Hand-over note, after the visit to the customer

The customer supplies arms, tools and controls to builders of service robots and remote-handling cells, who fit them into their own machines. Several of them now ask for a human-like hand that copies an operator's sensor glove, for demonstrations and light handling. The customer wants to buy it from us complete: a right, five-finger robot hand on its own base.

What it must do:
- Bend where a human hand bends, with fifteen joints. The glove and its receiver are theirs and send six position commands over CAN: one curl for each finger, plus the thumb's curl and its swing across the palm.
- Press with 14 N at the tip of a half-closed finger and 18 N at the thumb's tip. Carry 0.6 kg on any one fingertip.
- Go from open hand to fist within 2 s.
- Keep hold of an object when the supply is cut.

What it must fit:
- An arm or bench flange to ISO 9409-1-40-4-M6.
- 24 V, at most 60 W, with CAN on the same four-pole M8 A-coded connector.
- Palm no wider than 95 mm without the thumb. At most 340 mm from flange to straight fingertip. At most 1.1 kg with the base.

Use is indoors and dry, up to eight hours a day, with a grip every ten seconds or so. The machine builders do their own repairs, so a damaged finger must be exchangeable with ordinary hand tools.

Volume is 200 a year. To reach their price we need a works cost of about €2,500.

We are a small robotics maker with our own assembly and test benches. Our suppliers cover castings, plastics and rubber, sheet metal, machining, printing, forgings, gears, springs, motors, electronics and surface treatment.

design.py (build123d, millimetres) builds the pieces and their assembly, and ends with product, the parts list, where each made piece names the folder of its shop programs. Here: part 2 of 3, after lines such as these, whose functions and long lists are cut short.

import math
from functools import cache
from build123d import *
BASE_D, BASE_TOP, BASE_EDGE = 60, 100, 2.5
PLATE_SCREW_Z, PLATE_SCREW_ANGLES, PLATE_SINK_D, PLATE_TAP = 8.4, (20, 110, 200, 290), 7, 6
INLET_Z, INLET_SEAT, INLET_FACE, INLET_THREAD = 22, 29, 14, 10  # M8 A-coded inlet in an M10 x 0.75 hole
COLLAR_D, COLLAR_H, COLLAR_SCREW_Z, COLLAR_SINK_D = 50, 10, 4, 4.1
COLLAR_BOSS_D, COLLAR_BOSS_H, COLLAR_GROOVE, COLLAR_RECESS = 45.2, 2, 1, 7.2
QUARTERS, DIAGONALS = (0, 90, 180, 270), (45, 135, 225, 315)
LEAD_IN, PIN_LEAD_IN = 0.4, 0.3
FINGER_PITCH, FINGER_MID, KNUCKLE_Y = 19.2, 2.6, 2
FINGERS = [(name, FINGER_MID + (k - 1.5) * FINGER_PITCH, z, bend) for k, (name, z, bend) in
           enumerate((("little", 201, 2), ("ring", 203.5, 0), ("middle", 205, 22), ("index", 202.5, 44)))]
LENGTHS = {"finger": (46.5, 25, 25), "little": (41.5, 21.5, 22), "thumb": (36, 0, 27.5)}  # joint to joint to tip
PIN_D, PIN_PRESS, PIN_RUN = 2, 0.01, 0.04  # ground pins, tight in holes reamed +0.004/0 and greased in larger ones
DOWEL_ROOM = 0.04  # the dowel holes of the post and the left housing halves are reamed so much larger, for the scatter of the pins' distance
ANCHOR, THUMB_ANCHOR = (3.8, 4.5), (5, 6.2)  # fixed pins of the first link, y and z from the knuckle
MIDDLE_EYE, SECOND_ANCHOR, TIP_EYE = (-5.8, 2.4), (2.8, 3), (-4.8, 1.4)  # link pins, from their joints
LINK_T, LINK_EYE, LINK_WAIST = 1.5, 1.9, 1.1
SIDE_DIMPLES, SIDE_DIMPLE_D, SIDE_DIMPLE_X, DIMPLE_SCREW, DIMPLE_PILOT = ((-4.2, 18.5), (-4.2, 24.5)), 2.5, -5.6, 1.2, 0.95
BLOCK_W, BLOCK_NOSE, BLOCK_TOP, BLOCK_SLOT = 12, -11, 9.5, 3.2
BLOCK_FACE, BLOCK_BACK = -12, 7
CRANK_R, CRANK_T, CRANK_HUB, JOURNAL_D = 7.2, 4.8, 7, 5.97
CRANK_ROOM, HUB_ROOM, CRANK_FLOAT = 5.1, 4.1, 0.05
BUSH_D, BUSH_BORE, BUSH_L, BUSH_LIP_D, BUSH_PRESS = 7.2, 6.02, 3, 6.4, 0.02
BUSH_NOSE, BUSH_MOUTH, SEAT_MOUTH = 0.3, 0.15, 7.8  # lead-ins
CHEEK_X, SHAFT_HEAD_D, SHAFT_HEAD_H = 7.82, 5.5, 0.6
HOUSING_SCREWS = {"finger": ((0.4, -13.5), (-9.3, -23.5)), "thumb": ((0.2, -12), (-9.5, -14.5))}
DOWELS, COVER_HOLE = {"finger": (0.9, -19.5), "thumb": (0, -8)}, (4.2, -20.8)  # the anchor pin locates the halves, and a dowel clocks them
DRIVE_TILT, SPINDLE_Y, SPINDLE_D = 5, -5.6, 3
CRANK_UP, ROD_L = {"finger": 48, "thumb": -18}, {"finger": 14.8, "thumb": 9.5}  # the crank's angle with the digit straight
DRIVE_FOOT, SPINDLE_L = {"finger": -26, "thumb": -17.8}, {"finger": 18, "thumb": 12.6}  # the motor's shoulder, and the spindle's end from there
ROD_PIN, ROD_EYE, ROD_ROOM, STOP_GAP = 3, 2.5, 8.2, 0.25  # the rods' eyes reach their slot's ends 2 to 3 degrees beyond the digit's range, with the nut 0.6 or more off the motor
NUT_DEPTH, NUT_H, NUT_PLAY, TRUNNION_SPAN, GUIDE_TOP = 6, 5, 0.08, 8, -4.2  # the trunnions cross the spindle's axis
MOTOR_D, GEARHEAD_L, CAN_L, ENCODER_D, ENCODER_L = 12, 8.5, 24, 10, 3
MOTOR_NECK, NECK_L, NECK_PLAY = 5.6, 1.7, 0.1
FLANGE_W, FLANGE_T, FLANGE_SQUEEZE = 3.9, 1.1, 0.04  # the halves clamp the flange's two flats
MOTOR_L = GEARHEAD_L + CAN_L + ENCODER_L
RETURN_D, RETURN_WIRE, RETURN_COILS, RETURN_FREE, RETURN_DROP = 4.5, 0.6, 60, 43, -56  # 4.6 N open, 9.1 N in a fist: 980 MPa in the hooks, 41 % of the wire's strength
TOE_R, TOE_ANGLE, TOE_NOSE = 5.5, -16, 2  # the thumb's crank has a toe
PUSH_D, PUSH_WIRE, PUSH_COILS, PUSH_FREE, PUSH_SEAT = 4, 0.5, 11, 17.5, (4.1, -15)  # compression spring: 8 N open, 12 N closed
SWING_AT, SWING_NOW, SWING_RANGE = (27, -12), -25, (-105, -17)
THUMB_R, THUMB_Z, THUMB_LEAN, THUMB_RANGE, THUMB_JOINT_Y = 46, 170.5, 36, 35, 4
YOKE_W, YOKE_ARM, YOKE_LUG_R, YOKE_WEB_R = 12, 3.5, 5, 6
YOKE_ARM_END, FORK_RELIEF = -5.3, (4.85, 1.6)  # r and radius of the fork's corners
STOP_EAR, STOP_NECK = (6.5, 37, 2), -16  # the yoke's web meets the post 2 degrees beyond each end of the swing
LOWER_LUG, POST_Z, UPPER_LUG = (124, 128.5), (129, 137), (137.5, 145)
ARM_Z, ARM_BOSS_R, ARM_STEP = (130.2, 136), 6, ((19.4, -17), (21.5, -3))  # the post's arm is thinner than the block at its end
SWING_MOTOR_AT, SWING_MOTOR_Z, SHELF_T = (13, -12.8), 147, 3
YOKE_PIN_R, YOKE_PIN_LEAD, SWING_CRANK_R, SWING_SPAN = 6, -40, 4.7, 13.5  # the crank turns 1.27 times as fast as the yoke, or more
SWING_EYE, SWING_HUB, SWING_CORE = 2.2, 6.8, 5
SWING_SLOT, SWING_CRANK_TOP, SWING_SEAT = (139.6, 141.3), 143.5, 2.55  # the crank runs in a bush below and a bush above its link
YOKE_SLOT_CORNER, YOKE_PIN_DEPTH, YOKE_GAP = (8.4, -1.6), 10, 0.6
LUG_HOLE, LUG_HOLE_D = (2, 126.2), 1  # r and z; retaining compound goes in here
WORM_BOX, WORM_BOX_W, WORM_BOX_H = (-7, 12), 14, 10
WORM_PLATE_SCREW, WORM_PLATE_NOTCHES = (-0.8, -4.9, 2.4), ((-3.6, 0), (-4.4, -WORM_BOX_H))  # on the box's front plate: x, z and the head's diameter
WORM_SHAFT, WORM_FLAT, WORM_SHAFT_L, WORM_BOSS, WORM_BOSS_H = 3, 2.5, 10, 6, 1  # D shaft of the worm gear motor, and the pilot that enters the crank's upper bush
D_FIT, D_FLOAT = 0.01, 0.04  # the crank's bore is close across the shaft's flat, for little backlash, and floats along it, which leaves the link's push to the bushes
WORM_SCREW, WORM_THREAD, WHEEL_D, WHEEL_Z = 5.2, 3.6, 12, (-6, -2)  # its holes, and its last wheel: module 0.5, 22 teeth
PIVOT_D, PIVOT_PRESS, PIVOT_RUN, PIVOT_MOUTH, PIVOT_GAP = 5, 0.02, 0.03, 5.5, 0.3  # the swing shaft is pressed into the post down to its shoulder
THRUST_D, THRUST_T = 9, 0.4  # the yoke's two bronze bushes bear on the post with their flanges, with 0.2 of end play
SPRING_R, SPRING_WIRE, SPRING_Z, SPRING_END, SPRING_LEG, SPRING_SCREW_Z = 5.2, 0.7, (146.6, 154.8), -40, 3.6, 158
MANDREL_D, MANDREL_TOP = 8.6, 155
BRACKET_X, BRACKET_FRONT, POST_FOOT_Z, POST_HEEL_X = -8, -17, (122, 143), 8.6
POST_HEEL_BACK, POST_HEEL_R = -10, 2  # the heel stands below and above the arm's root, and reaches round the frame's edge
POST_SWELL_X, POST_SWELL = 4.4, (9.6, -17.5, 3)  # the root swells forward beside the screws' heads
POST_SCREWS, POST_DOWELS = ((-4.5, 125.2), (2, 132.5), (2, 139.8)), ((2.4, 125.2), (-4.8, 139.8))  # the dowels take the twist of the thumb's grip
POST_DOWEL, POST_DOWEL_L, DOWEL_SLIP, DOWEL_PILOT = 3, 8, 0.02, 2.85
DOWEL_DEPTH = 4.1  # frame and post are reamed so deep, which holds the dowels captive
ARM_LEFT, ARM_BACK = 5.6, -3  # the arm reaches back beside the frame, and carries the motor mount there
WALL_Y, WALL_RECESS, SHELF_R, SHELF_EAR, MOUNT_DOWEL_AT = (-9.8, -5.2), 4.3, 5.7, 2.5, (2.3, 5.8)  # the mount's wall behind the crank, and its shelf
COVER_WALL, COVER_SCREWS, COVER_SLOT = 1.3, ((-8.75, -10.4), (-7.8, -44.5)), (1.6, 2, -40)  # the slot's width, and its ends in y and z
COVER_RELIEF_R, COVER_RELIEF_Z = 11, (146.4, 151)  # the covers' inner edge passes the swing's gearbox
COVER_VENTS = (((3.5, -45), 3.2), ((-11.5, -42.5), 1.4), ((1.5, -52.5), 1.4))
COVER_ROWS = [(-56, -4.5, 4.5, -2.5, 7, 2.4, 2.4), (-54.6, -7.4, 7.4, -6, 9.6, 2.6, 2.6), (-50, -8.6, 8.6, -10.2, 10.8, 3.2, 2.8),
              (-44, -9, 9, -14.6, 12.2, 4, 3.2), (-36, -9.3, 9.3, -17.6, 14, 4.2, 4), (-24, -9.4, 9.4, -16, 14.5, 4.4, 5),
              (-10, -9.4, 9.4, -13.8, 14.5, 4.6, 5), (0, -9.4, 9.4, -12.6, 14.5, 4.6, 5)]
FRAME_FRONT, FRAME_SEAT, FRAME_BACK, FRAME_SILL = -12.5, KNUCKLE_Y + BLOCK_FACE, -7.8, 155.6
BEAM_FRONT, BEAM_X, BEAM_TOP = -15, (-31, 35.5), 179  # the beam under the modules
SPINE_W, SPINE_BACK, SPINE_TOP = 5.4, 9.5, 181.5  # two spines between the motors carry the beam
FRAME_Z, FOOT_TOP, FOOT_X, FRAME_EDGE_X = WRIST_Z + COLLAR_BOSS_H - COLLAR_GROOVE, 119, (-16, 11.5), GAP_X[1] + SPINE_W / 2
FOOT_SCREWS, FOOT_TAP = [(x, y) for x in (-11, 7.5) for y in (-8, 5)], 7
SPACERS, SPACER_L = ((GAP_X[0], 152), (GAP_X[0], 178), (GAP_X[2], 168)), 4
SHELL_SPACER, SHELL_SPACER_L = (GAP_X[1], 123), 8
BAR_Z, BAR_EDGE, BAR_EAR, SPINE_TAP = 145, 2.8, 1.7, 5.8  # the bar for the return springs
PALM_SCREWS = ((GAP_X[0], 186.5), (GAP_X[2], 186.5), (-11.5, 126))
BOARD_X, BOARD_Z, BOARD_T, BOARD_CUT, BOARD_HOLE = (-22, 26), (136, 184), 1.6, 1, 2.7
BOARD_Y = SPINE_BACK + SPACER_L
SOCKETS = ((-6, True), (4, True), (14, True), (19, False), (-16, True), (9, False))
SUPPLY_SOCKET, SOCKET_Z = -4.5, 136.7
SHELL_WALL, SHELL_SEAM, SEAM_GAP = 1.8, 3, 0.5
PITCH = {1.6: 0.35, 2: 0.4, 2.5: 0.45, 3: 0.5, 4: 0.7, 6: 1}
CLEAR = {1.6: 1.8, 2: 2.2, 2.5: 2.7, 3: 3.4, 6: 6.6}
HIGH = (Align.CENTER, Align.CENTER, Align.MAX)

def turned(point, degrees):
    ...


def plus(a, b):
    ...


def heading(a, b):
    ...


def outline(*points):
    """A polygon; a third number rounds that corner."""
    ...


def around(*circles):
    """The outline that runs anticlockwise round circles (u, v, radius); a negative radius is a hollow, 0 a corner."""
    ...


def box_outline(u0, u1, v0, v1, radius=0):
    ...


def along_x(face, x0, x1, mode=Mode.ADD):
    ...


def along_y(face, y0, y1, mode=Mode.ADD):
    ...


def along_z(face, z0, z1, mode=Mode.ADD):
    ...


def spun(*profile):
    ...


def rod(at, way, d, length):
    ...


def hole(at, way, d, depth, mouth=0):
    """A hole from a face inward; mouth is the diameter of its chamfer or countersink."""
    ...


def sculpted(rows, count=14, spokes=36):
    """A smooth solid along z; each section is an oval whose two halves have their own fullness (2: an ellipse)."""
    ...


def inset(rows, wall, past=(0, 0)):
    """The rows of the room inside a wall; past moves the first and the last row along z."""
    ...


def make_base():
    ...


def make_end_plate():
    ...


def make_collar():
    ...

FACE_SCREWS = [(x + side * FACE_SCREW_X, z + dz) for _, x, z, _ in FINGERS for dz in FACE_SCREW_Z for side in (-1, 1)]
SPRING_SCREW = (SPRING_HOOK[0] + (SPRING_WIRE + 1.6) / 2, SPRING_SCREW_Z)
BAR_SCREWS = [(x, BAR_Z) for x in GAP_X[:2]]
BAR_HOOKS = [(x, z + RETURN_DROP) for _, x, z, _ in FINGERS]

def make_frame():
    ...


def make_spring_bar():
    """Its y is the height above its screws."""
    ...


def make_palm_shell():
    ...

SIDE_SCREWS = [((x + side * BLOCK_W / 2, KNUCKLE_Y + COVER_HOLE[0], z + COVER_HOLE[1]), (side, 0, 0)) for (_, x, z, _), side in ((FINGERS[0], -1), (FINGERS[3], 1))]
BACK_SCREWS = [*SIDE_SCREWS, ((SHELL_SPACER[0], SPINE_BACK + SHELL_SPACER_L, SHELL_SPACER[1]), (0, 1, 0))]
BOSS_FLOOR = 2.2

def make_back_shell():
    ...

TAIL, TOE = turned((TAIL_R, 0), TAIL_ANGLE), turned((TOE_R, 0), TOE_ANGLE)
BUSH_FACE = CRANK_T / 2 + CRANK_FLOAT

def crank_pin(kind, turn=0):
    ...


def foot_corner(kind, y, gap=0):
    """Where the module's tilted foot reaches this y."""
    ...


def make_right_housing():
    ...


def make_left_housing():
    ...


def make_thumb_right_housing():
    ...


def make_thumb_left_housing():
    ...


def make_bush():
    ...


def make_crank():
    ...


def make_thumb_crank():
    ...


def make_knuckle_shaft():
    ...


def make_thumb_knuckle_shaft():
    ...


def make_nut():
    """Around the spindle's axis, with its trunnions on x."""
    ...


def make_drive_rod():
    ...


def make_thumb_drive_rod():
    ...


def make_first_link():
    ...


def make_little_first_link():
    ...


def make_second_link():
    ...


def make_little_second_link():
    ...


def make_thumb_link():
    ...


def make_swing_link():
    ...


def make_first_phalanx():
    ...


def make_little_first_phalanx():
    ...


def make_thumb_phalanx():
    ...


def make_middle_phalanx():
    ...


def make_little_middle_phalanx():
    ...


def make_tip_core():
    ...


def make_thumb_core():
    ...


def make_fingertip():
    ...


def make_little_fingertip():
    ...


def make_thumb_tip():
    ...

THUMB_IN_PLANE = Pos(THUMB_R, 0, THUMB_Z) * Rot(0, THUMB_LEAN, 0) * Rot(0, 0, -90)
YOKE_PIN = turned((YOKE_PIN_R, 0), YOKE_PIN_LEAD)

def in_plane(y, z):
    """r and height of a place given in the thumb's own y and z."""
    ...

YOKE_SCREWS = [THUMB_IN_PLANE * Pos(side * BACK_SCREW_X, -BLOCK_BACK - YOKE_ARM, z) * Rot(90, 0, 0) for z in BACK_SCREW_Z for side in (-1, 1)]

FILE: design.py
def yoke_side_view():
    seat, back, end, foot = -BLOCK_BACK, -BLOCK_BACK - YOKE_ARM, -YOKE_LUG_R - 1, DRIVE_FOOT["thumb"] - 0.1
    in_module = lambda y, z: in_plane(-y, z)
    flank = [in_module(*turned((SPINDLE_Y + MOTOR_D / 2 + YOKE_GAP, z), DRIVE_TILT)) for z in (foot - MOTOR_L, foot)]
    (corner, radius), low, high = FORK_RELIEF, LOWER_LUG[1], UPPER_LUG[0]
    fork = [box_outline(end - 1, corner, low, high), box_outline(0, YOKE_WEB_R, low + radius, high - radius),
            *(around((0, z, radius), (corner, z, radius)) for z in (low + radius, high - radius))]
    side = outline((end, LOWER_LUG[0]), (flank[0][0], LOWER_LUG[0], 2), (*flank[0], 2.1), (*flank[1], 0.3), (*in_module(*foot_corner("thumb", BLOCK_BACK, 0.1)), 1.6),
                   (*in_plane(seat, YOKE_ARM_END), 0.5), (*in_plane(back, YOKE_ARM_END), 0.5), (*in_plane(back, -18.5), 4),
                   (*in_plane(-13, -26), 6), (10.5, UPPER_LUG[1], 3), (end, UPPER_LUG[1]))
    return (side - fork).face()


def yoke_plan():
    flank = YOKE_W / 2
    return around((0, 0, YOKE_LUG_R), (YOKE_PIN[0], SWING_EYE - flank, SWING_EYE), (60, -flank, 0), (60, flank, 0), (YOKE_PIN[0], flank - SWING_EYE, SWING_EYE))


def make_yoke():
    w = YOKE_W / 2
    with BuildPart() as yoke:
        along_y(yoke_side_view(), -w, w)
        along_z(yoke_plan(), 110, 190, Mode.INTERSECT)
        along_z(box_outline(-10, YOKE_SLOT_CORNER[0], -10, YOKE_SLOT_CORNER[1]), *SWING_SLOT, Mode.SUBTRACT)
        hole((0, 0, LOWER_LUG[0]), (0, 0, 1), BUSH_D, UPPER_LUG[1] - LOWER_LUG[0])
        hole((*YOKE_PIN, UPPER_LUG[1]), (0, 0, -1), PIN_D, YOKE_PIN_DEPTH)
        hole((SPRING_R, 0, UPPER_LUG[1]), (0, 0, -1), 1, SPRING_LEG)
        hole((LUG_HOLE[0], -w, LUG_HOLE[1]), (0, 1, 0), LUG_HOLE_D, w)
        for place in YOKE_SCREWS:
            hole(place.position, -Plane(place).z_dir, CLEAR[1.6], YOKE_ARM)
        for spot in COVER_SCREWS:
            r, z = in_plane(*spot)
            hole((r, -w, z), (0, 1, 0), 1.6, YOKE_W)
    return yoke.part


MOUNT_SCREWS = [plus(SWING_MOTOR_AT, (side * WORM_SCREW, WORM_SCREW)) for side in (-1, 1)]  # through post and mount into the gear motor
MOUNT_DOWELS = [plus(SWING_MOTOR_AT, (side * MOUNT_DOWEL_AT[0], MOUNT_DOWEL_AT[1])) for side in (-1, 1)]
SHELF_SCREW, SHELF_Z = plus(SWING_MOTOR_AT, (-WORM_SCREW, -WORM_SCREW)), SWING_MOTOR_Z - SHELF_T


def post_plan():
    reach, angle, ear = STOP_EAR
    return around((BRACKET_X, BRACKET_FRONT, 0), (POST_SWELL_X, BRACKET_FRONT - 2.1, -2.1), POST_SWELL, (*SWING_MOTOR_AT, ARM_BOSS_R), (19.6, STOP_NECK - 2.1, -2.1), (*SWING_AT, YOKE_LUG_R),
                  (*plus(SWING_AT, turned((reach, 0), angle)), ear), (20, ARM_BACK - 2, 2), (ARM_LEFT + 2, ARM_BACK - 2, 2), (ARM_LEFT, FRAME_FRONT, 0), (BRACKET_X, FRAME_FRONT, 0))


def post_block():
    return (post_plan() & outline(ARM_STEP[0], (40, -20), (40, 0), ARM_STEP[1])).face()


def post_heel():
    return (post_plan() & box_outline(-20, POST_HEEL_X, -30, POST_HEEL_BACK, POST_HEEL_R)).face()


def make_thumb_post():
    """It carries the whole swing: shaft, crank and motor mount stand in holes that are reamed in one set-up."""
    with BuildPart() as post:
        along_z(post_plan(), *ARM_Z)
        along_z(post_block(), *POST_Z)
        along_z(post_heel(), POST_FOOT_Z[0], POST_Z[1])
        along_z(box_outline(BRACKET_X, FRAME_EDGE_X, BRACKET_FRONT, FRAME_FRONT), ARM_Z[1], POST_FOOT_Z[1])
        hole((*SWING_MOTOR_AT, ARM_Z[1]), (0, 0, -1), BUSH_D, SWING_SEAT, SEAT_MOUTH)
        hole((*SWING_MOTOR_AT, ARM_Z[1]), (0, 0, -1), BUSH_LIP_D, 10)
        hole((*SWING_AT, POST_Z[1]), (0, 0, -1), PIVOT_D, 10, PIVOT_MOUTH)
        for screw_at, dowel_at in zip(MOUNT_SCREWS, MOUNT_DOWELS):
            hole((*screw_at, ARM_Z[1]), (0, 0, -1), CLEAR[2], 10)
            hole((*dowel_at, ARM_Z[1]), (0, 0, -1), PIN_D, 10, PIN_D + 2 * PIN_LEAD_IN)
        for x, z in POST_SCREWS:
            hole((x, FRAME_FRONT, z), (0, -1, 0), CLEAR[2.5], 5)
        for x, z in POST_DOWELS:
            hole((x, FRAME_FRONT, z), (0, -1, 0), POST_DOWEL + DOWEL_ROOM, DOWEL_DEPTH, POST_DOWEL + 2 * PIN_LEAD_IN)
            hole((x, FRAME_FRONT, z), (0, -1, 0), DOWEL_PILOT, 5)
    return post.part


def make_motor_mount():
    """It stands on the post behind the crank, and holds the crank's upper bush under the gear motor."""
    left, right, corner = ARM_LEFT, 2 * SWING_MOTOR_AT[0] - ARM_LEFT, 2.2
    back = [(x, WALL_Y[1] - corner, corner) for x in (right - corner, left + corner)]
    front = [(x, WALL_Y[0] + corner, corner) for x in (left + corner, right - corner)]
    with BuildPart() as mount:
        along_z(around(*back, *front), ARM_Z[1], SHELF_Z)
        hole((*SWING_MOTOR_AT, ARM_Z[1]), (0, 0, 1), 2 * WALL_RECESS, SHELF_Z - ARM_Z[1])
        along_z(around(*back, (*SHELF_SCREW, SHELF_EAR), (*SWING_MOTOR_AT, SHELF_R), front[1]), SHELF_Z, SWING_MOTOR_Z)
        hole((*SWING_MOTOR_AT, SHELF_Z), (0, 0, 1), BUSH_D, SWING_SEAT, SEAT_MOUTH)
        hole((*SWING_MOTOR_AT, SHELF_Z), (0, 0, 1), BUSH_LIP_D, SHELF_T)
        hole((*SHELF_SCREW, SHELF_Z), (0, 0, 1), CLEAR[2], SHELF_T, COLLAR_SINK_D)
        for screw_at, dowel_at in zip(MOUNT_SCREWS, MOUNT_DOWELS):
            hole((*screw_at, ARM_Z[1]), (0, 0, 1), CLEAR[2], 15)
            hole((*dowel_at, ARM_Z[1]), (0, 0, 1), PIN_D + DOWEL_SLIP, 15, PIN_D + 2 * PIN_LEAD_IN)
    return mount.part


SWING_BUSH_Z = (ARM_Z[1] - SWING_SEAT, SHELF_Z + SWING_SEAT)  # the floors of the two seats
SWING_JOURNAL_Z, SWING_HUB_Z = (SWING_BUSH_Z[0] + 0.1, SWING_MOTOR_Z - WORM_BOSS_H - 0.15), SWING_BUSH_Z[0] + BUSH_L + CRANK_FLOAT
LOWER_JOURNAL = [(JOURNAL_D / 2 - PIN_LEAD_IN, SWING_JOURNAL_Z[0]), (JOURNAL_D / 2, SWING_JOURNAL_Z[0] + PIN_LEAD_IN), (JOURNAL_D / 2, SWING_HUB_Z),
                 (SWING_HUB / 2, SWING_HUB_Z), (SWING_HUB / 2, UPPER_LUG[0])]
UPPER_JOURNAL = [(JOURNAL_D / 2, SWING_CRANK_TOP), (JOURNAL_D / 2, SWING_JOURNAL_Z[1] - PIN_LEAD_IN), (JOURNAL_D / 2 - PIN_LEAD_IN, SWING_JOURNAL_Z[1])]
D_BORE_R = (WORM_SHAFT + D_FIT) / 2
D_BORE = (around((-D_FLOAT, 0, D_BORE_R), (D_FLOAT, 0, D_BORE_R)) & box_outline(-2, 2, -2, WORM_FLAT + D_FIT - D_BORE_R)).face()  # for a D shaft of 3 x 2.5, its flat to +y


def make_swing_crank():
    with BuildPart() as crank:
        along_z(around((0, 0, SWING_HUB / 2), (SWING_CRANK_R, 0, SWING_EYE)), UPPER_LUG[0], SWING_CRANK_TOP)
        along_z(box_outline(-10, 10, -10, 10), *SWING_SLOT, Mode.SUBTRACT)
        spun((0, SWING_JOURNAL_Z[0]), *LOWER_JOURNAL, (SWING_CORE / 2, UPPER_LUG[0]), (SWING_CORE / 2, SWING_CRANK_TOP), *UPPER_JOURNAL, (0, SWING_JOURNAL_Z[1]))
        along_z(D_BORE, 130, 150, Mode.SUBTRACT)
        hole((SWING_CRANK_R, 0, 130), (0, 0, 1), PIN_D, 20)
    return crank.part


# A grip at peak torque and the link's push together press the upper bush with 21 MPa and the lower one with 18 MPa
YOKE_BUSHES = {"lower": (PIVOT_D + BUSH_PRESS, LOWER_LUG[1] - LOWER_LUG[0]), "upper": (BUSH_BORE, UPPER_LUG[1] - UPPER_LUG[0])}  # bore and length
SHAFT_END, SHAFT_HEAD_Z = LOWER_LUG[0] + PIVOT_GAP, UPPER_LUG[1] + PIVOT_GAP
TAIL_JOURNAL_R, PIVOT_SEAT_R = (PIVOT_D - PIVOT_RUN) / 2, (PIVOT_D + PIVOT_PRESS) / 2
SWING_SHAFT_STAGES = [[(TAIL_JOURNAL_R - LEAD_IN, SHAFT_END), (TAIL_JOURNAL_R, SHAFT_END + LEAD_IN), (TAIL_JOURNAL_R, POST_Z[0])],
                      [(PIVOT_SEAT_R, POST_Z[0]), (PIVOT_SEAT_R, POST_Z[1])],
                      [(JOURNAL_D / 2, POST_Z[1]), (JOURNAL_D / 2, SHAFT_HEAD_Z), (MANDREL_D / 2, SHAFT_HEAD_Z), (MANDREL_D / 2, MANDREL_TOP)]]


def yoke_bush(bore, length):
    """Its flange lies under z = 0."""
    r, inside = (BUSH_D + BUSH_PRESS) / 2, bore / 2
    with BuildPart() as bush:
        spun((inside, -THRUST_T), (THRUST_D / 2, -THRUST_T), (THRUST_D / 2, 0), (r, 0), (r, length - BUSH_NOSE), (r - BUSH_NOSE, length),
             (inside + BUSH_MOUTH, length), (inside, length - BUSH_MOUTH))
    return bush.part


def make_lower_yoke_bush():
    return yoke_bush(*YOKE_BUSHES["lower"])


def make_upper_yoke_bush():
    return yoke_bush(*YOKE_BUSHES["upper"])


def make_swing_shaft():
    with BuildPart() as shaft:
        spun((0, SHAFT_END), *(corner for stage in SWING_SHAFT_STAGES for corner in stage), (0, MANDREL_TOP))
    return shaft.part


COVER_FLOOR = 7.6  # x of the faces under the screw heads
THUMB_LEAD = [(0, 10.6, -33.5), (0, 13.2, -42)]
LEAD_D, SLEEVE_D, SLEEVE_SQUEEZE, SLEEVE_SPAN = 2.2, 4, 0.7, (3, 8)  # the covers squeeze a sleeve onto the thumb's lead
LEAD_EXIT = Plane(THUMB_LEAD[0], z_dir=Vector(THUMB_LEAD[1]) - Vector(THUMB_LEAD[0]))
TIE_Y, TIE_LEAD = 12, 4  # a tie holds that lead beside the shell's spacer


def thumb_cover(side):
    outer, inner = sculpted(COVER_ROWS), sculpted(inset(COVER_ROWS, COVER_WALL, (1, 1)))
    back = THUMB_IN_PLANE.inverse()
    with BuildPart() as cover:
        add(outer)
        add(inner, mode=Mode.SUBTRACT)
        along_x(box_outline(-30, 30, -70, 10), *sorted((side * SEAM_GAP / 2, side * 12)), Mode.INTERSECT)
        along_x(outline((-20, -9), (-9, -7.6, 20), (8, -5.6, 10), (20, -3.6), (20, 5), (-20, 5)), -12, 12, Mode.SUBTRACT)
        add(back * rod((0, 0, 110), (0, 0, 1), 19, 60), mode=Mode.SUBTRACT)
        add(back * Solid.make_box(12, YOKE_W + 0.8, 26.5, Plane((0, -YOKE_W / 2 - 0.4, 122))), mode=Mode.SUBTRACT)
        extrude(back * (Plane.XZ * box_outline(0, COVER_RELIEF_R, *COVER_RELIEF_Z)), YOKE_W, both=True, mode=Mode.SUBTRACT)
        for y, z in COVER_SCREWS:
            add(rod((side * YOKE_W / 2, y, z), (side, 0, 0), 5, COVER_FLOOR - YOKE_W / 2))
            hole((0, y, z), (side, 0, 0), 2, 12)
            hole((side * COVER_FLOOR, y, z), (side, 0, 0), 3.6, 4)
        for spot, d in COVER_VENTS:
            hole((0, *spot), (side, 0, 0), d, 12)
        along_x(box_outline(COVER_SLOT[1], 20, -60, COVER_SLOT[2]), -COVER_SLOT[0] / 2, COVER_SLOT[0] / 2, Mode.SUBTRACT)
        hole(LEAD_EXIT.origin, LEAD_EXIT.z_dir, SLEEVE_D - SLEEVE_SQUEEZE, 14)
    return cover.part


def make_front_thumb_cover():
    return thumb_cover(1)


def make_rear_thumb_cover():
    return thumb_cover(-1)


# The board lies in its own x and y; its y is the hand's -z, and its top faces the back shell
def board_outline():
    (x0, x1), (z0, z1), c = BOARD_X, BOARD_Z, BOARD_CUT
    return [(x, -z) for x, z in ((x0 + c, z0), (x1 - c, z0), (x1, z0 + c), (x1, z1 - c), (x1 - c, z1), (x0 + c, z1), (x0, z1 - c), (x0, z0 + c))]


def make_board():
    with BuildPart() as board:
        along_z(outline(*board_outline()), 0, BOARD_T)
        for x, z in SPACERS:
            hole((x, -z, 0), (0, 0, 1), BOARD_HOLE, BOARD_T)
    return board.part


# Bought parts
def screw(kind, d, length):
    head, high = {"pan": (2 * d, 0.8 * d), "cap": ({2: 3.8, 2.5: 4.5, 3: 5.5}.get(d), d), "sunk": (2.24 * d, 0), "cross sunk": (1.9 * d, 0)}[kind]
    shank = [(0, -length), (d / 2 - 0.12 * d, -length), (d / 2, -length + 0.12 * d)]
    cone = [(d / 2, (d - head) / 2), (head / 2, 0)]
    with BuildPart() as part:
        spun(*shank, *{"pan": [(d / 2, 0), (head / 2, 0), (head / 2, high / 2), (0.6 * d, high)], "cap": [(d / 2, 0), (head / 2, 0), (head / 2, high)]}.get(kind, cone), (0, high))
        if kind in ("pan", "cross sunk"):
            for size in ((d, d / 5), (d / 5, d)):
                with Locations((0, 0, high)):
                    Box(*size, 0.8 * d, mode=Mode.SUBTRACT)
        else:
            with BuildSketch(Plane.XY.offset(high)):
                RegularPolygon(d * {"cap": 0.4, "sunk": 0.32}[kind], 6, major_radius=False)
            extrude(amount=-0.5 * d, mode=Mode.SUBTRACT)
    return part.part


def pin(length, d=PIN_D):
    r = (d + PIN_PRESS) / 2
    with BuildPart() as part:
        spun((0, 0), (r - 0.2, 0), (r, 0.2), (r, length - 0.2), (r - 0.2, length), (0, length))
    return part.part


def make_insert():
    with BuildPart() as part:
        spun((1, -3), (1.5, -3), (1.5, 0), (1, 0))
    return part.part


def standoff(length):
    with BuildPart() as part:
        with BuildSketch():
            RegularPolygon(2.5, 6, major_radius=False, rotation=30)
        extrude(amount=length)
        Cylinder(1.25, 5, align=HIGH)
        hole((0, 0, length), (0, 0, -1), 2.5, length - 0.8)
    return part.part


MOTOR_OUTLET = (0, -ENCODER_D / 2, ENCODER_L / 2 - MOTOR_L)  # a flat lead leaves the side of the encoder's cap


def make_gear_motor():
    """Gearhead with thrust bearing, motor and encoder; the origin is the shoulder under the neck."""
    r, cap, flats = MOTOR_D / 2, ENCODER_D / 2, (ROD_ROOM + FLANGE_SQUEEZE) / 2
    with BuildPart() as motor:
        spun((0, -MOTOR_L), (cap, -MOTOR_L), (cap, ENCODER_L - MOTOR_L), (r, ENCODER_L - MOTOR_L), (r, -GEARHEAD_L - 0.2), (r - 0.3, -GEARHEAD_L), (r, 0.2 - GEARHEAD_L), (r, 0),
             (MOTOR_NECK / 2, 0), (MOTOR_NECK / 2, NECK_L + FLANGE_T), (0, NECK_L + FLANGE_T))
        along_z(box_outline(-flats, flats, -FLANGE_W / 2, FLANGE_W / 2), NECK_L, NECK_L + FLANGE_T)
        hole((0, 0, -3), (0, 0, 1), SPINDLE_D + 0.04, 8)
        hole((0, 0, -3), (0, 0, 1), 7.1, 2)
    return motor.part


def spindle_of(kind):
    r, end = SPINDLE_D / 2, SPINDLE_L[kind]
    with BuildPart() as spindle:
        spun((0, -2.97), (3.5, -2.97), (3.5, -1.03), (r, -1.03), (r, end - PIN_LEAD_IN), (r - PIN_LEAD_IN, end), (0, end))
    return spindle.part


WORM_OUTLET = (WORM_BOX[1] + CAN_L + ENCODER_L / 2, 0, (ENCODER_D - MOTOR_D) / 2)
WORM_HOLES = [(SWING_MOTOR_AT[0] - x, y - SWING_MOTOR_AT[1]) for x, y in (*MOUNT_SCREWS, SHELF_SCREW)]


def make_swing_motor():
    """The digits' motor on a box with a worm, three spur stages, a slip clutch and an angle sensor; the box's face is on z = 0."""
    r, w, end, (screw_x, screw_z, head) = MOTOR_D / 2, WORM_BOX_W / 2, WORM_BOX[1], WORM_PLATE_SCREW
    with BuildPart() as motor:
        along_z(box_outline(*WORM_BOX, -w, w, 0.8), -WORM_BOX_H, 0)
        along_x(box_outline(-r, r, -MOTOR_D, 0), end - 1.5, end)
        add(rod((end, 0, -r), (1, 0, 0), MOTOR_D - 0.1, CAN_L))
        add(rod((end + CAN_L, 0, -r), (1, 0, 0), ENCODER_D, ENCODER_L))
        spun((0, 0), (WORM_BOSS / 2, 0), (WORM_BOSS / 2, WORM_BOSS_H - BUSH_MOUTH), (WORM_BOSS / 2 - BUSH_MOUTH, WORM_BOSS_H), (0, WORM_BOSS_H))
        hole((0, 0, WORM_BOSS_H), (0, 0, -1), WORM_SHAFT + 0.06, 5)
        hole((0, 0, WHEEL_Z[0] - 0.05), (0, 0, 1), WHEEL_D + 0.2, WHEEL_Z[1] - WHEEL_Z[0] + 0.1)
        for spot in WORM_HOLES:
            hole((*spot, 0), (0, 0, -1), 2, WORM_THREAD + 0.7)
        hole((screw_x, -w, screw_z), (0, 1, 0), head, 0.3)
        for long, short in ((head / 3, head / 12), (head / 12, head / 3)):
            along_y(box_outline(screw_x - long, screw_x + long, screw_z - short, screw_z + short), -w, 0.55 - w, Mode.SUBTRACT)
        for x, z in WORM_PLATE_NOTCHES:
            along_y(box_outline(x - 0.5, x + 0.5, z - 0.8, z + 0.8), -w, 0.5 - w, Mode.SUBTRACT)
    return motor.part


def make_swing_motor_shaft():
    with BuildPart() as shaft:
        spun((0, WHEEL_Z[0]), (WHEEL_D / 2, WHEEL_Z[0]), (WHEEL_D / 2, WHEEL_Z[1]), (WORM_SHAFT / 2, WHEEL_Z[1]), (WORM_SHAFT / 2, WORM_SHAFT_L - PIN_LEAD_IN),
             (WORM_SHAFT / 2 - PIN_LEAD_IN, WORM_SHAFT_L), (0, WORM_SHAFT_L))
        along_z(box_outline(-2, 2, WORM_FLAT - WORM_SHAFT / 2, 2), WORM_BOSS_H, WORM_SHAFT_L, Mode.SUBTRACT)
    return shaft.part


def return_spring(length):
    r, loop, hook = RETURN_D / 2, (RETURN_D - RETURN_WIRE) / 2, RETURN_D - 0.3
    path = Wire([Edge.make_line((0, loop, hook + 1), (0, loop, loop)), Edge.make_three_point_arc((0, loop, loop), (0, 0, 0), (0, -loop, loop))])
    eye = Solid.sweep(Face(Wire.make_circle(RETURN_WIRE / 2 - 0.01, Plane(path @ 0))), path)
    with BuildPart() as spring:
        spun((r - RETURN_WIRE, hook), (r, hook), (r, length - hook), (r - RETURN_WIRE, length - hook))
        add([eye, Pos(0, 0, length) * Rot(180, 0, 90) * eye])
    return spring.part


PUSH_L = TOE[1] - TOE_NOSE - PUSH_SEAT[1]


def make_thumb_spring():
    with BuildPart() as spring:
        spun((PUSH_D / 2 - PUSH_WIRE, 0), (PUSH_D / 2, 0), (PUSH_D / 2, PUSH_L), (PUSH_D / 2 - PUSH_WIRE, PUSH_L))
    return spring.part


def make_swing_spring():
    """Left-hand torsion spring about the swing axis, wound up 25 to 113 degrees: 6 to 29 N mm towards the palm take up the gears' play."""
    (z0, z1), wound, bend = SPRING_Z, 5 * 360 - SPRING_END + SWING_NOW, 12
    at = lambda angle, z: Vector(*turned((SPRING_R, 0), SWING_NOW - angle), z)
    coil = [at(bend + (wound - 2 * bend) * k / 110, z0 + (z1 - z0) * k / 110) for k in range(111)]
    low = [at(0, z) for z in (UPPER_LUG[1] - SPRING_LEG + 0.6, z0 - 3, z0 - 2, z0 - 1.1)] + [at(3.5, z0 - 0.35)]
    high = [at(wound - 3.5, z1 + 0.35)] + [at(wound, z1 + rise) for rise in (1.1, 2, 3, 4.2)]
    path = Edge.make_spline(low + coil + high, [Vector(0, 0, 1), Vector(0, 0, 1)])
    with BuildPart() as spring:
        with BuildSketch(Plane(path @ 0, z_dir=(0, 0, 1))):
            Circle(SPRING_WIRE / 2)
        sweep(path=path)
    return spring.part


def make_inlet():
    with BuildPart() as inlet:
        spun((0, -9), (2.7, -9), (2.7, -7), (INLET_THREAD / 2, -7), (INLET_THREAD / 2, 0), (6.5, 0), (6.5, 2.5), (4, 2.5), (4, 9.6), (3.6, 10), (3, 10), (3, 3), (0, 3))
        for angle in DIAGONALS:
            add(rod((*turned((1.75, 0), angle), 3), (0, 0, 1), 1, 6))
    return inlet.part


def make_sleeve():
    with BuildPart() as sleeve:
        spun(*((d / 2, z) for d, z in zip((LEAD_D, SLEEVE_D, SLEEVE_D, LEAD_D), sorted(SLEEVE_SPAN * 2))))
    return sleeve.part


def make_tie():
    """Round a spacer on the y axis and a lead beside it."""
    loop = lambda t: around((0, 0, 2.9 + t), (TIE_LEAD, 0, LEAD_D / 2 + t))
    with BuildPart() as tie:
        along_y(loop(1), -1.25, 1.25)
        along_y(box_outline(-2.5, 2.5, 2.9, 6.5, 0.4), -2.35, 2.35)
        along_y(loop(0), -3, 3, Mode.SUBTRACT)
    return tie.part


SOCKET, SUPPLY = (8, 4.3, 2.9), (13.5, 7, 6)  # JST SH 6 and XH 4, side entry: width, depth, height
PLUG_OUT = 2.2

def socket(size):
    """Its mouth is at y = 0 and opens to +y; it stands on z = 0."""
    w, depth, high = size
    with BuildPart() as part:
        along_z(box_outline(-w / 2, w / 2, -depth, 0), 0, high)
        along_y(plug_section(size), 1 - depth, 0, Mode.SUBTRACT)
    return part.part


def plug_section(size, tight=0):
    """Keyed by two cut corners."""
    w, high = size[0] / 2 - 0.6 + tight, size[2] - 0.4
    return outline((-w, 0.4), (w, 0.4), (w, high - 0.6), (w - 0.6, high), (0.6 - w, high), (-w, high - 0.6))


def plug(size):
    with BuildPart() as part:
        along_y(plug_section(size, 0.01), 1 - size[1], PLUG_OUT)
    return part.part


# Where the linkages stand
def meet(a, ra, b, rb):
    """Where two circles cross, to the left of the line from a to b."""
    d = math.dist(a, b)
    along = (d * d + ra * ra - rb * rb) / (2 * d)
    return plus(a, turned((along, math.sqrt(ra * ra - along * along)), heading(a, b)))


def follow(anchor, joint, eye, bend):
    """How far a crossed link bends the next joint, and where its far pin then lies."""
    span, hub = math.dist(anchor, plus(joint, eye)), turned(joint, bend)
    pin_at = meet(anchor, span, hub, math.hypot(*eye))
    return (heading(hub, pin_at) - heading((0, 0), eye) - bend + 180) % 360 - 180, pin_at


FLAT = Plane.YZ.location  # lays a piece's x and y on the digit's y and z


def between(frame, a, b, x=0):
    return frame * Pos(x, *a) * Rot(heading(a, b), 0, 0) * FLAT


def pinned(frame, spot, length):
    return frame * Pos(-length / 2, *spot) * FLAT


class Digit:
    """The places of one digit's pieces. The thumb's module is turned round: it pushes where the fingers' modules pull."""

    def __init__(self, name, number, root, bend):
        self.name, self.number, self.root, self.bend = name, number, root, bend
        self.kind = name if name in LENGTHS else "finger"
        self.thumb = name == "thumb"
        first, second, _ = LENGTHS[self.kind]
        self.module, self.block = "thumb" if self.thumb else "finger", root * Rot(0, 0, 180 * self.thumb)
        crank_turn = -bend if self.thumb else bend
        self.crank, self.drive = self.block * Rot(crank_turn, 0, 0), self.block * Rot(DRIVE_TILT, 0, 0)
        self.crank_pin = crank_pin(self.module, crank_turn - DRIVE_TILT)
        self.trunnion = (SPINDLE_Y, self.crank_pin[1] - math.sqrt(ROD_L[self.module] ** 2 - (self.crank_pin[0] - SPINDLE_Y) ** 2))
        self.motor = self.drive * Pos(0, SPINDLE_Y, DRIVE_FOOT[self.module]) * Rot(0, 0, 0 if self.thumb else 180)
        self.nut = self.drive * Pos(0, *self.trunnion)
        self.first = root * Rot(bend, 0, 0)
        self.anchor, self.joint = (THUMB_ANCHOR, (THUMB_JOINT_Y, first)) if self.thumb else (ANCHOR, (0, first))
        turn, far = follow(self.anchor, self.joint, TIP_EYE if self.thumb else MIDDLE_EYE, bend)
        self.first_link = between(root, self.anchor, far)
        self.middle = self.tip = self.first * Pos(0, *self.joint) * Rot(turn, 0, 0)
        if not self.thumb:
            last, far = follow(SECOND_ANCHOR, (0, second), TIP_EYE, turn)
            self.second_link = between(self.first * Pos(0, *self.joint), SECOND_ANCHOR, far)
            self.tip = self.middle * Pos(0, 0, second) * Rot(last, 0, 0)


SWING = Pos(*SWING_AT) * Rot(0, 0, SWING_NOW)
DIGITS = [Digit(name, k + 1, Pos(x, KNUCKLE_Y, z), bend) for k, (name, x, z, bend) in enumerate(FINGERS)] + [Digit("thumb", 5, SWING * THUMB_IN_PLANE, 0)]
LITTLE, LONG, FOUR, THUMB = DIGITS[0], DIGITS[1:4], DIGITS[:4], DIGITS[4]
SWING_MOTOR = Pos(*SWING_MOTOR_AT, SWING_MOTOR_Z) * Rot(0, 180, 0)
SWING_PINS = [meet(yoke_pin := plus(SWING_AT, turned(YOKE_PIN, SWING_NOW)), SWING_SPAN, SWING_MOTOR_AT, SWING_CRANK_R), yoke_pin]
SWING_CRANK = Pos(*SWING_MOTOR_AT) * Rot(0, 0, heading(SWING_MOTOR_AT, SWING_PINS[0]))
RETURNS = [(Vector(x, SPINE_BACK + LINK_T / 2, z), (d.crank * Pos(0, *TAIL)).position) for d, (x, z) in zip(FOUR, BAR_HOOKS)]
BOARD = Pos(0, BOARD_Y, 0) * Rot(-90, 0, 0)
MOTOR_PLUGS = [BOARD * Pos(x, -SOCKET_Z, 0) * (Rot(0, 180, 0) if under else Pos(0, 0, BOARD_T)) for x, under in SOCKETS]
SUPPLY_PLUG = BOARD * Pos(SUPPLY_SOCKET, -SOCKET_Z, BOARD_T)


def facing(at, way):
    return Plane(at, z_dir=way).location


if __name__ == "__main__":
    right, left, bush, crank, shaft, nut = make_right_housing(), make_left_housing(), make_bush(), make_crank(), make_knuckle_shaft(), make_nut()
    gear_motor, spindle, core, drive_rod, thumb_rod = make_gear_motor(), spindle_of("finger"), make_tip_core(), make_drive_rod(), make_thumb_drive_rod()
    first, middle, tip, first_link, second_link = make_first_phalanx(), make_middle_phalanx(), make_fingertip(), make_first_link(), make_second_link()
    pins, rod_pin, rod_x = {length: pin(length) for length in (6, 10, 12)}, pin(TRUNNION_SPAN, ROD_PIN), BUSH_FACE + LINK_T / 2
    pan12x2, pan16x5, pan16x6, pan2x5, pan25x4, pan25x6 = (screw("pan", d, length) for d, length in ((DIMPLE_SCREW, 2), (1.6, 5), (1.6, 6), (2, 5), (2.5, 4), (2.5, 6)))
    cap2x8, cap25x8, cap3x10, cross2x8, sunk2x10, sunk3x8 = screw("cap", 2, 8), screw("cap", 2.5, 8), screw("cap", 3, 10), screw("cross sunk", 2, 8), screw("sunk", 2, 10), screw("sunk", 3, 8)
    cap2x20, post_dowel = screw("cap", 2, 20), pin(POST_DOWEL_L, POST_DOWEL)
    spacer, insert, motor_socket, motor_plug = standoff(SPACER_L), make_insert(), socket(SOCKET), plug(SOCKET)
    hung = [Plane(low, (1, 0, 0), high - low).location * return_spring((high - low).length) for low, high in RETURNS]  # one kind, which each finger stretches to its own length
    assembly = Compound(children=[
        Pos() * make_base(),  # Base-1
        Pos() * make_end_plate(),  # End plate-1
        *[facing((*turned((BASE_D / 2 - 0.14, 0), a), PLATE_SCREW_Z), (*turned((1, 0), a), 0)) * sunk3x8 for a in PLATE_SCREW_ANGLES],  # Plate screw
        facing((0, INLET_SEAT, INLET_Z), (0, 1, 0)) * make_inlet(),  # Inlet-1
        Pos(0, 0, BASE_TOP) * make_collar(),  # Collar-1
        *[facing((*turned((COLLAR_D / 2 - 0.15, 0), a), BASE_TOP + COLLAR_SCREW_Z), (*turned((1, 0), a), 0)) * cross2x8 for a in QUARTERS],  # Collar screw
        Pos() * make_frame(),  # Frame-1
        *[facing((x, y, BASE_TOP + COLLAR_RECESS), (0, 0, -1)) * cap3x10 for x, y in FOOT_SCREWS],  # Foot screw
        *[d.block * right for d in FOUR],  # Right housing
        *[d.block * left for d in FOUR],  # Left housing
        THUMB.block * make_thumb_right_housing(),  # Thumb right housing-1
        THUMB.block * make_thumb_left_housing(),  # Thumb left housing-1
        *[pinned(d.block, DOWELS[d.module], 10) * pins[10] for d in DIGITS],  # Housing dowel
        *[d.block * facing((-BLOCK_W / 2 + 0.06, y, z), (-1, 0, 0)) * sunk2x10 for d in DIGITS for y, z in HOUSING_SCREWS[d.module]],  # Housing screw
        *[facing((x, FRAME_FRONT, z), (0, -1, 0)) * pan16x5 for x, z in FACE_SCREWS],  # Module screw
        *[d.block * facing((s * (BUSH_FACE + BUSH_L), 0, 0), (-s, 0, 0)) * bush for d in DIGITS for s in (1, -1)],  # Bush
        Pos(*SWING_MOTOR_AT, SWING_BUSH_Z[0]) * bush,  # Bush-11
        facing((*SWING_MOTOR_AT, SWING_BUSH_Z[1]), (0, 0, -1)) * bush,  # Bush-12
        *[d.motor * gear_motor for d in FOUR],  # Gear motor
        *[d.motor * spindle for d in FOUR],  # Spindle
        THUMB.motor * gear_motor,  # Thumb gear motor-1
        THUMB.motor * spindle_of("thumb"),  # Thumb spindle-1
        *[d.nut * nut for d in DIGITS],  # Spindle nut
        *[between(d.drive, d.crank_pin, d.trunnion, s * rod_x) * drive_rod for d in FOUR for s in (1, -1)],  # Drive rod
        *[between(THUMB.drive, THUMB.crank_pin, THUMB.trunnion, s * rod_x) * thumb_rod for s in (1, -1)],  # Thumb drive rod
        *[d.crank * FLAT * crank for d in FOUR],  # Crank
        THUMB.crank * FLAT * make_thumb_crank(),  # Thumb crank-1
        *[pinned(d.drive, d.crank_pin, TRUNNION_SPAN) * rod_pin for d in DIGITS],  # Crank pin
        Pos(0, SPINE_BACK + LINK_T / 2, BAR_Z) * Rot(90, 0, 0) * make_spring_bar(),  # Spring bar-1
        *[facing((x, SPINE_BACK + LINK_T, z), (0, 1, 0)) * pan25x6 for x, z in BAR_SCREWS],  # Bar screw
        hung[0],  # Little return spring-1
        hung[1],  # Ring return spring-1
        hung[2],  # Middle return spring-1
        hung[3],  # Index return spring-1
        THUMB.block * Pos(0, *PUSH_SEAT) * make_thumb_spring(),  # Thumb spring-1
        *[d.first * Pos(CHEEK_X, 0, 0) * Rot(0, -90, 0) * shaft for d in FOUR],  # Knuckle shaft
        THUMB.first * Pos(-CHEEK_X, 0, 0) * Rot(0, 90, 0) * make_thumb_knuckle_shaft(),  # Thumb knuckle shaft-1
        *[d.first * Pos(-CHEEK_X, 0, 0) * Rot(0, -90, 0) * pan25x4 for d in FOUR],  # Shaft screw
        *[pinned(d.root, d.anchor, 12) * pins[12] for d in DIGITS],  # Anchor pin
        LITTLE.first * make_little_first_phalanx(),  # Little first phalanx-1
        *[d.first * first for d in LONG],  # First phalanx
        *[d.first * facing((SIDE_DIMPLE_X, y, z), (-1, 0, 0)) * pan12x2 for d in FOUR for y, z in SIDE_DIMPLES],  # Phalanx screw
        THUMB.first * make_thumb_phalanx(),  # Thumb phalanx-1
        LITTLE.first_link * make_little_first_link(),  # Little first link-1
        *[d.first_link * first_link for d in LONG],  # First link
        THUMB.first_link * make_thumb_link(),  # Thumb link-1
        *[pinned(d.first, d.joint, 12) * pins[12] for d in DIGITS],  # Joint pin
        *[pinned(d.first, plus(d.joint, SECOND_ANCHOR), 10) * pins[10] for d in FOUR],  # Second anchor pin
        LITTLE.middle * make_little_middle_phalanx(),  # Little middle phalanx-1
        *[d.middle * middle for d in LONG],  # Middle phalanx
        *[pinned(d.middle, MIDDLE_EYE, 6) * pins[6] for d in FOUR],  # Middle eye pin
        LITTLE.second_link * make_little_second_link(),  # Little second link-1
        *[d.second_link * second_link for d in LONG],  # Second link
        *[pinned(d.tip, (0, 0), 12) * pins[12] for d in FOUR],  # End joint pin
        *[d.tip * core for d in FOUR],  # Tip core
        THUMB.tip * make_thumb_core(),  # Thumb core-1
        *[pinned(d.tip, TIP_EYE, 6) * pins[6] for d in DIGITS],  # Tip eye pin
        LITTLE.tip * make_little_fingertip(),  # Little fingertip-1
        *[d.tip * tip for d in LONG],  # Fingertip
        THUMB.tip * make_thumb_tip(),  # Thumb tip-1
        SWING * make_yoke(),  # Yoke-1
        *[SWING * place * pan16x6 for place in YOKE_SCREWS],  # Yoke screw
        THUMB.root * make_front_thumb_cover(),  # Front thumb cover-1
        THUMB.root * make_rear_thumb_cover(),  # Rear thumb cover-1
        *[THUMB.root * facing((s * COVER_FLOOR, y, z), (s, 0, 0)) * pan16x5 for s in (1, -1) for y, z in COVER_SCREWS],  # Cover screw
        THUMB.root * LEAD_EXIT.location * make_sleeve(),  # Lead sleeve-1
        Pos() * make_thumb_post(),  # Thumb post-1
        Pos() * make_motor_mount(),  # Motor mount-1
        *[facing((x, BRACKET_FRONT, z), (0, -1, 0)) * cap25x8 for x, z in POST_SCREWS],  # Post screw
        *[facing((x, FRAME_FRONT - POST_DOWEL_L / 2, z), (0, 1, 0)) * post_dowel for x, z in POST_DOWELS],  # Post dowel
        *[facing((*spot, ARM_Z[0]), (0, 0, -1)) * cap2x20 for spot in MOUNT_SCREWS],  # Mount screw
        *[Pos(*spot, ARM_Z[1] - 5) * pins[10] for spot in MOUNT_DOWELS],  # Mount dowel
        facing((*SWING_AT, LOWER_LUG[1]), (0, 0, -1)) * make_lower_yoke_bush(),  # Lower yoke bush-1
        Pos(*SWING_AT, UPPER_LUG[0]) * make_upper_yoke_bush(),  # Upper yoke bush-1
        Pos(*SWING_AT) * make_swing_shaft(),  # Swing shaft-1
        Pos(*SWING_AT) * make_swing_spring(),  # Swing spring-1
        facing((SPRING_SCREW[0], BEAM_FRONT - SPRING_WIRE, SPRING_SCREW[1]), (0, -1, 0)) * screw("pan", 1.6, 4),  # Spring screw-1
        SWING_MOTOR * make_swing_motor(),  # Swing motor-1
        SWING_CRANK * Pos(0, 0, SWING_MOTOR_Z) * Rot(0, 180, 0) * make_swing_motor_shaft(),  # Swing motor shaft-1
        facing((*SHELF_SCREW, SHELF_Z + 0.15), (0, 0, -1)) * screw("cross sunk", 2, 6),  # Swing motor screw-1
        SWING_CRANK * make_swing_crank(),  # Swing crank-1
        Pos(*SWING_PINS[0], sum(SWING_SLOT) / 2) * Rot(0, 0, heading(*SWING_PINS)) * make_swing_link(),  # Swing link-1
        *[Pos(*spot, UPPER_LUG[0]) * pins[6] for spot in SWING_PINS],  # Swing pin
        *[facing((x, SPINE_BACK, z), (0, 1, 0)) * spacer for x, z in SPACERS],  # Spacer
        facing((SHELL_SPACER[0], SPINE_BACK, SHELL_SPACER[1]), (0, 1, 0)) * standoff(SHELL_SPACER_L),  # Shell spacer-1
        Pos(SHELL_SPACER[0], TIE_Y, SHELL_SPACER[1]) * make_tie(),  # Cable tie-1
        BOARD * make_board(),  # Board-1
        *[facing((x, BOARD_Y + BOARD_T, z), (0, 1, 0)) * pan25x4 for x, z in SPACERS],  # Board screw
        *[place * motor_socket for place in MOTOR_PLUGS],  # Motor socket
        *[place * motor_plug for place in MOTOR_PLUGS],  # Motor plug
        SUPPLY_PLUG * socket(SUPPLY),  # Supply socket-1
        SUPPLY_PLUG * plug(SUPPLY),  # Supply plug-1
        Pos() * make_palm_shell(),  # Palm shell-1
        *[facing((x, FRAME_FRONT, z), (0, 1, 0)) * insert for x, z in PALM_SCREWS],  # Insert
        *[facing((x, FRAME_BACK, z), (0, 1, 0)) * cap2x8 for x, z in PALM_SCREWS],  # Palm screw
        Pos() * make_back_shell(),  # Back shell-1
        *[facing(Vector(at) + Vector(way) * BOSS_FLOOR, way) * pan2x5 for at, way in SIDE_SCREWS],  # Side screw
        facing(Vector(BACK_SCREWS[2][0]) + Vector(0, BOSS_FLOOR, 0), (0, 1, 0)) * pan25x6,  # Back screw-1
    ])

    def xyz(frame, *point):
        return [round(v, 4) for v in (frame * Pos(*point)).position]

    def way(frame, *direction):
        return [round(v, 6) for v in (frame * Pos(*direction)).position - frame.position]

    def copies(name, *numbers):
        return [f"{name}-{k}" for k in numbers]

    def put(names, direction=None, travel=20, **more):
        return {"put": [names] if isinstance(names, str) else names, **({"from": list(direction), "travel": travel} if direction else {}), **more}

    def made(name, material, finish):
        return {name: {"folder": name.lower().replace(" ", "_"), "material": material, "finish": finish}}

    def thread(male, d, start, end):
        return {"male": male, "d": d, "pitch": PITCH.get(d, 0.75), "from": list(start), "to": list(end)}

    ALU, STRONG_ALU, STAINLESS, STEEL, BRONZE = "aluminium 6061-T6", "aluminium 7075-T6", "stainless spring steel 301", "alloy steel 42CrMo4", "phosphor bronze"
    pieces = {}
    for material, finish, names in (
            (ALU, "aluminium", ("Base", "End plate", "Collar", "Right housing", "Left housing", "Thumb right housing", "Thumb left housing")),
            (STRONG_ALU, "aluminium", ("Frame", "First phalanx", "Little first phalanx", "Thumb phalanx", "Yoke", "Thumb post")),
            (STRONG_ALU, "black anodised", ("Middle phalanx", "Little middle phalanx", "Tip core", "Thumb core", "Motor mount")),
            (STEEL, "blackened steel", ("Crank", "Thumb crank", "Knuckle shaft", "Swing shaft")),
            ("spring steel", "steel", ("Thumb spring",)),
            (STEEL, "nickel", ("Thumb knuckle shaft", "Swing crank")),
            (STAINLESS, "stainless steel", ("Drive rod", "Thumb drive rod", "Spring bar", "First link", "Little first link", "Second link", "Little second link", "Thumb link", "Swing link")),
            (BRONZE, "bronze", ("Bush", "Lower yoke bush", "Upper yoke bush", "Spindle nut")),
            ("rubber NBR", "black rubber", ("Fingertip", "Little fingertip", "Thumb tip")),
            ("PA12", "black plastic", ("Palm shell", "Back shell", "Front thumb cover", "Rear thumb cover")),
            ("FR4", "black plastic", ("Board",))):
        for name in names:
            pieces |= made(name, material, finish)
    for size, names in {"ISO10642 M3x8": ["Plate screw"], "ISO4762 M2.5x8": ["Post screw"], "ISO4762 M3x10": ["Foot screw"], "ISO10642 M2x10": ["Housing screw"],
                        "ISO7045 M1.6x5": ["Module screw"], "ISO7045 M1.6x6": ["Yoke screw"], "ISO4762 M2x20": ["Mount screw"], "ISO7045 M2.5x6": ["Bar screw"],
                        "ISO7045 M2.5x4": ["Shaft screw", "Board screw"], "ISO4762 M2x8": ["Palm screw"], "INSERT M2x3": ["Insert"]}.items():
        pieces |= {name: {"bought": size} for name in names}
    for d, length, names in ((ROD_PIN, TRUNNION_SPAN, ["Crank pin"]), (POST_DOWEL, POST_DOWEL_L, ["Post dowel"]), (PIN_D, 6, ["Middle eye pin", "Tip eye pin", "Swing pin"]),
                             (PIN_D, 10, ["Second anchor pin", "Housing dowel", "Mount dowel"]), (PIN_D, 12, ["Anchor pin", "Joint pin", "End joint pin"])):
        size = f"dowel pin {d + PIN_PRESS:g} x {length}, hardened and ground, +0.002/0"
        pieces |= {name: {"bought": size, "material": "steel", "finish": "steel", "grams": round(0.0062 * d * d * length, 2)} for name in names}
    for name, size in (("Cover screw", "ISO7045 M1.6x5"), ("Spring screw", "ISO7045 M1.6x4"), ("Side screw", "ISO7045 M2x5"), ("Back screw", "ISO7045 M2.5x6")):
        pieces[name] = {"bought": size, "finish": "blackened steel"}
    for name, length in (("Spacer", SPACER_L), ("Shell spacer", SHELL_SPACER_L)):
        pieces[name] = {"bought": f"hexagon standoff M2.5 x {length}, male-female, 5 across flats, aluminium", "material": "aluminium", "finish": "aluminium", "grams": round(0.07 + 0.045 * length, 2),
                        "threads": [thread(True, 2.5, (0, 0, 0), (0, 0, -5)), thread(False, 2.5, (0, 0, length), (0, 0, 0.8))]}
    # All six units are made to order round one motor; their sizes and figures are estimates from catalogue motors of 12 x 24
    # It has 27 ohm, 0.35 mH and 9.5 mN m/A: at 24 V and 0.22 A it gives 1.95 mN m at 18,000 rpm, which is 3.7 W of 5.3, and sheds 1.3 W in its winding.
    # Against a return spring alone it runs at 23,400 rpm.
    coreless = "coreless motor 12 x 24, 24 V, 0.22 A, encoder"
    gearheads = {"finger": "29.2:1, 620 rpm, 45.5 mN m rated, 85 mN m at 0.4 A", "thumb": "25:1, 720 rpm, 39 mN m rated, 73 mN m at 0.4 A"}
    for kind, (case, shaft_name) in {"finger": ("Gear motor", "Spindle"), "thumb": ("Thumb gear motor", "Thumb spindle")}.items():
        unit = f"gear motor, planetary {gearheads[kind]}, thrust bearing, M3 lead screw {SPINDLE_L[kind]} long, {coreless}"
        pieces[case] = {"bought": unit, "material": "steel", "finish": "blackened steel", "grams": 21}
        pieces[shaft_name] = {"bought": unit, "material": "stainless steel", "finish": "steel", "grams": round(0.6 + 0.05 * SPINDLE_L[kind], 1),
                              "threads": [thread(True, SPINDLE_D, (0, 0, NECK_L + FLANGE_T), (0, 0, SPINDLE_L[kind]))]}
    # The last wheel of the swing's box bears 175 MPa in its teeth at peak, and 300 MPa when the clutch slips.
    worm = ("worm gear motor, self-locking, 720:1, case-hardened gears, last wheel module 0.5 x 22 teeth x 4, 25 rpm, 0.46 N m rated, 0.64 N m at 0.3 A, "
            f"overload clutch that slips at 1.1 N m, absolute angle sensor on the output, {coreless}")
    returns = [f"{d.name.title()} return spring" for d in FOUR]
    pieces |= {
        "Swing motor": {"bought": worm, "material": "steel", "finish": "zinc steel", "grams": 27,
                        "threads": [thread(False, 2, (*spot, 0), (*spot, -WORM_THREAD)) for spot in WORM_HOLES]},
        "Swing motor shaft": {"bought": worm, "material": "steel", "finish": "steel", "grams": 3.6},
        **{name: {"bought": f"countersunk screw ISO 7046 M2 x {length}, cross recess, A2", "material": "stainless steel", "finish": "stainless steel", "grams": length / 40,
                  "threads": [thread(True, 2, (0, 0, -1.2), (0, 0, -length))]} for name, length in (("Collar screw", 8), ("Swing motor screw", 6))},
        "Phalanx screw": {"bought": "thread-cutting pan head screw 1.2 x 2, cross recess", "material": "steel", "finish": "steel", "grams": 0.04,
                          "threads": [thread(True, DIMPLE_SCREW, (0, 0, 0), (0, 0, -2)) | {"pitch": -0.25}]},
        **{name: {"bought": f"extension spring {RETURN_WIRE} x {RETURN_D} x {RETURN_FREE} free, {RETURN_COILS} coils, music wire, 0.37 N/mm, 2.6 N initial tension, crossed hooks",
                  "material": "spring steel", "finish": "steel", "grams": 1.7, "flexible": True} for name in returns},
        "Swing spring": {"bought": "torsion spring 0.7 x 10.4, 4.75 turns free, left hand, axial legs", "material": "spring steel", "finish": "steel", "grams": 0.5, "flexible": True},
        "Inlet": {"bought": "circular connector M8 A, 4 pins, male, panel, front mount, 30 V, 3 A", "material": "brass, nickel plated", "finish": "nickel", "grams": 6,
                  "threads": [thread(True, INLET_THREAD, (0, 0, 0), (0, 0, -7))]},
        "Lead sleeve": {"bought": "silicone cable sleeve 2.2 x 4 x 5", "material": "silicone", "finish": "#a8481c plastic", "grams": 0.05},
        "Cable tie": {"bought": "cable tie 2.5 x 100, nylon, 80 N", "material": "pa66", "finish": "black plastic", "grams": 0.2, "flexible": True},
        "Motor socket": {"bought": "board socket JST SM06B-SRSS-TB, 6 poles, 1 A", "material": "pa66", "finish": "white plastic", "grams": 0.15},
        "Motor plug": {"bought": "crimp plug JST SHR-06V-S, 6 poles, 1 A", "material": "pa66", "finish": "white plastic", "grams": 0.1},
        "Supply socket": {"bought": "board socket JST S4B-XH-SM4-TB, 4 poles, 3 A", "material": "pa66", "finish": "white plastic", "grams": 0.5},
        "Supply plug": {"bought": "crimp plug JST XHP-4, 4 poles, 3 A", "material": "pa66", "finish": "white plastic", "grams": 0.3}}
    pieces["Spindle nut"]["threads"] = [thread(False, SPINDLE_D, (0, 0, NUT_H / 2), (0, 0, -NUT_H / 2))]

    # The greased spindle (34 %, self-locking) gives a finger 192 N rated and 361 N peak, the thumb 165 and 310 N; guide, rods and bushes, greased too, take 10 %.
    # A finger's lever is 5.1 mm open, 7.2 half closed and 5.3 in a fist; the thumb's goes from 7.2 to 6.6. The return springs take 0.02 to 0.07 N m.
    # The ratings are the least that is left anywhere in the range; where the lever is longer, the controller lowers the current to keep to the peak.
    # A fingertip presses with 11 N open and 17 N half closed, the thumb with 25 N. The speeds are the means of a free stroke: a fist takes 1.5 s.
    # The peak is needed only while a grip tightens: then the screws hold it, and the current goes off.
    RATINGS = {"finger": {"rated": 0.84, "peak": 1.63, "speed": 60}, "thumb": {"rated": 0.92, "peak": 1.78, "speed": 50}}
    yoke_copies = ["Yoke-1", *copies("Yoke screw", 1, 2, 3, 4), "Front thumb cover-1", "Rear thumb cover-1", *copies("Cover screw", 1, 2, 3, 4),
                   "Lower yoke bush-1", "Upper yoke bush-1", "Swing pin-2", "Lead sleeve-1"]
    bodies = {"palm": [], "yoke": yoke_copies, "swing crank": ["Swing crank-1", "Swing motor shaft-1", "Swing pin-1"], "swing link": ["Swing link-1"]}
    swing_z, up = sum(SWING_SLOT) / 2, [0, 0, 1]
    joints = [{"name": "thumb swing", "type": "hinge", "on": "palm", "moves": "yoke", "at": [*SWING_AT, sum(POST_Z) / 2], "axis": [0, 0, -1], "range": [SWING_NOW - SWING_RANGE[1], SWING_NOW - SWING_RANGE[0]]},
              {"name": "swing crank", "type": "hinge", "on": "palm", "moves": "swing crank", "at": [*SWING_MOTOR_AT, swing_z], "axis": up},
              {"name": "swing link", "type": "hinge", "on": "swing crank", "moves": "swing link", "at": [*SWING_PINS[0], swing_z], "axis": up}]
    loops = [{"between": ["swing link", "yoke"], "at": [*SWING_PINS[1], swing_z], "axis": up}]
    # The worm locks the swing. Its least gain is 1.27, less 14 % in pins and bushes and the spring's 0.02 N m: 6 N rated across the thumb's tip.
    # It holds 20 N there; a harder knock slips the clutch, and the yoke gives way as far as its stop on the post.
    drives = [{"joint": "thumb swing", "by": ["Swing motor-1", "Swing motor shaft-1"], "rated": 0.46, "peak": 0.66, "speed": 110}]
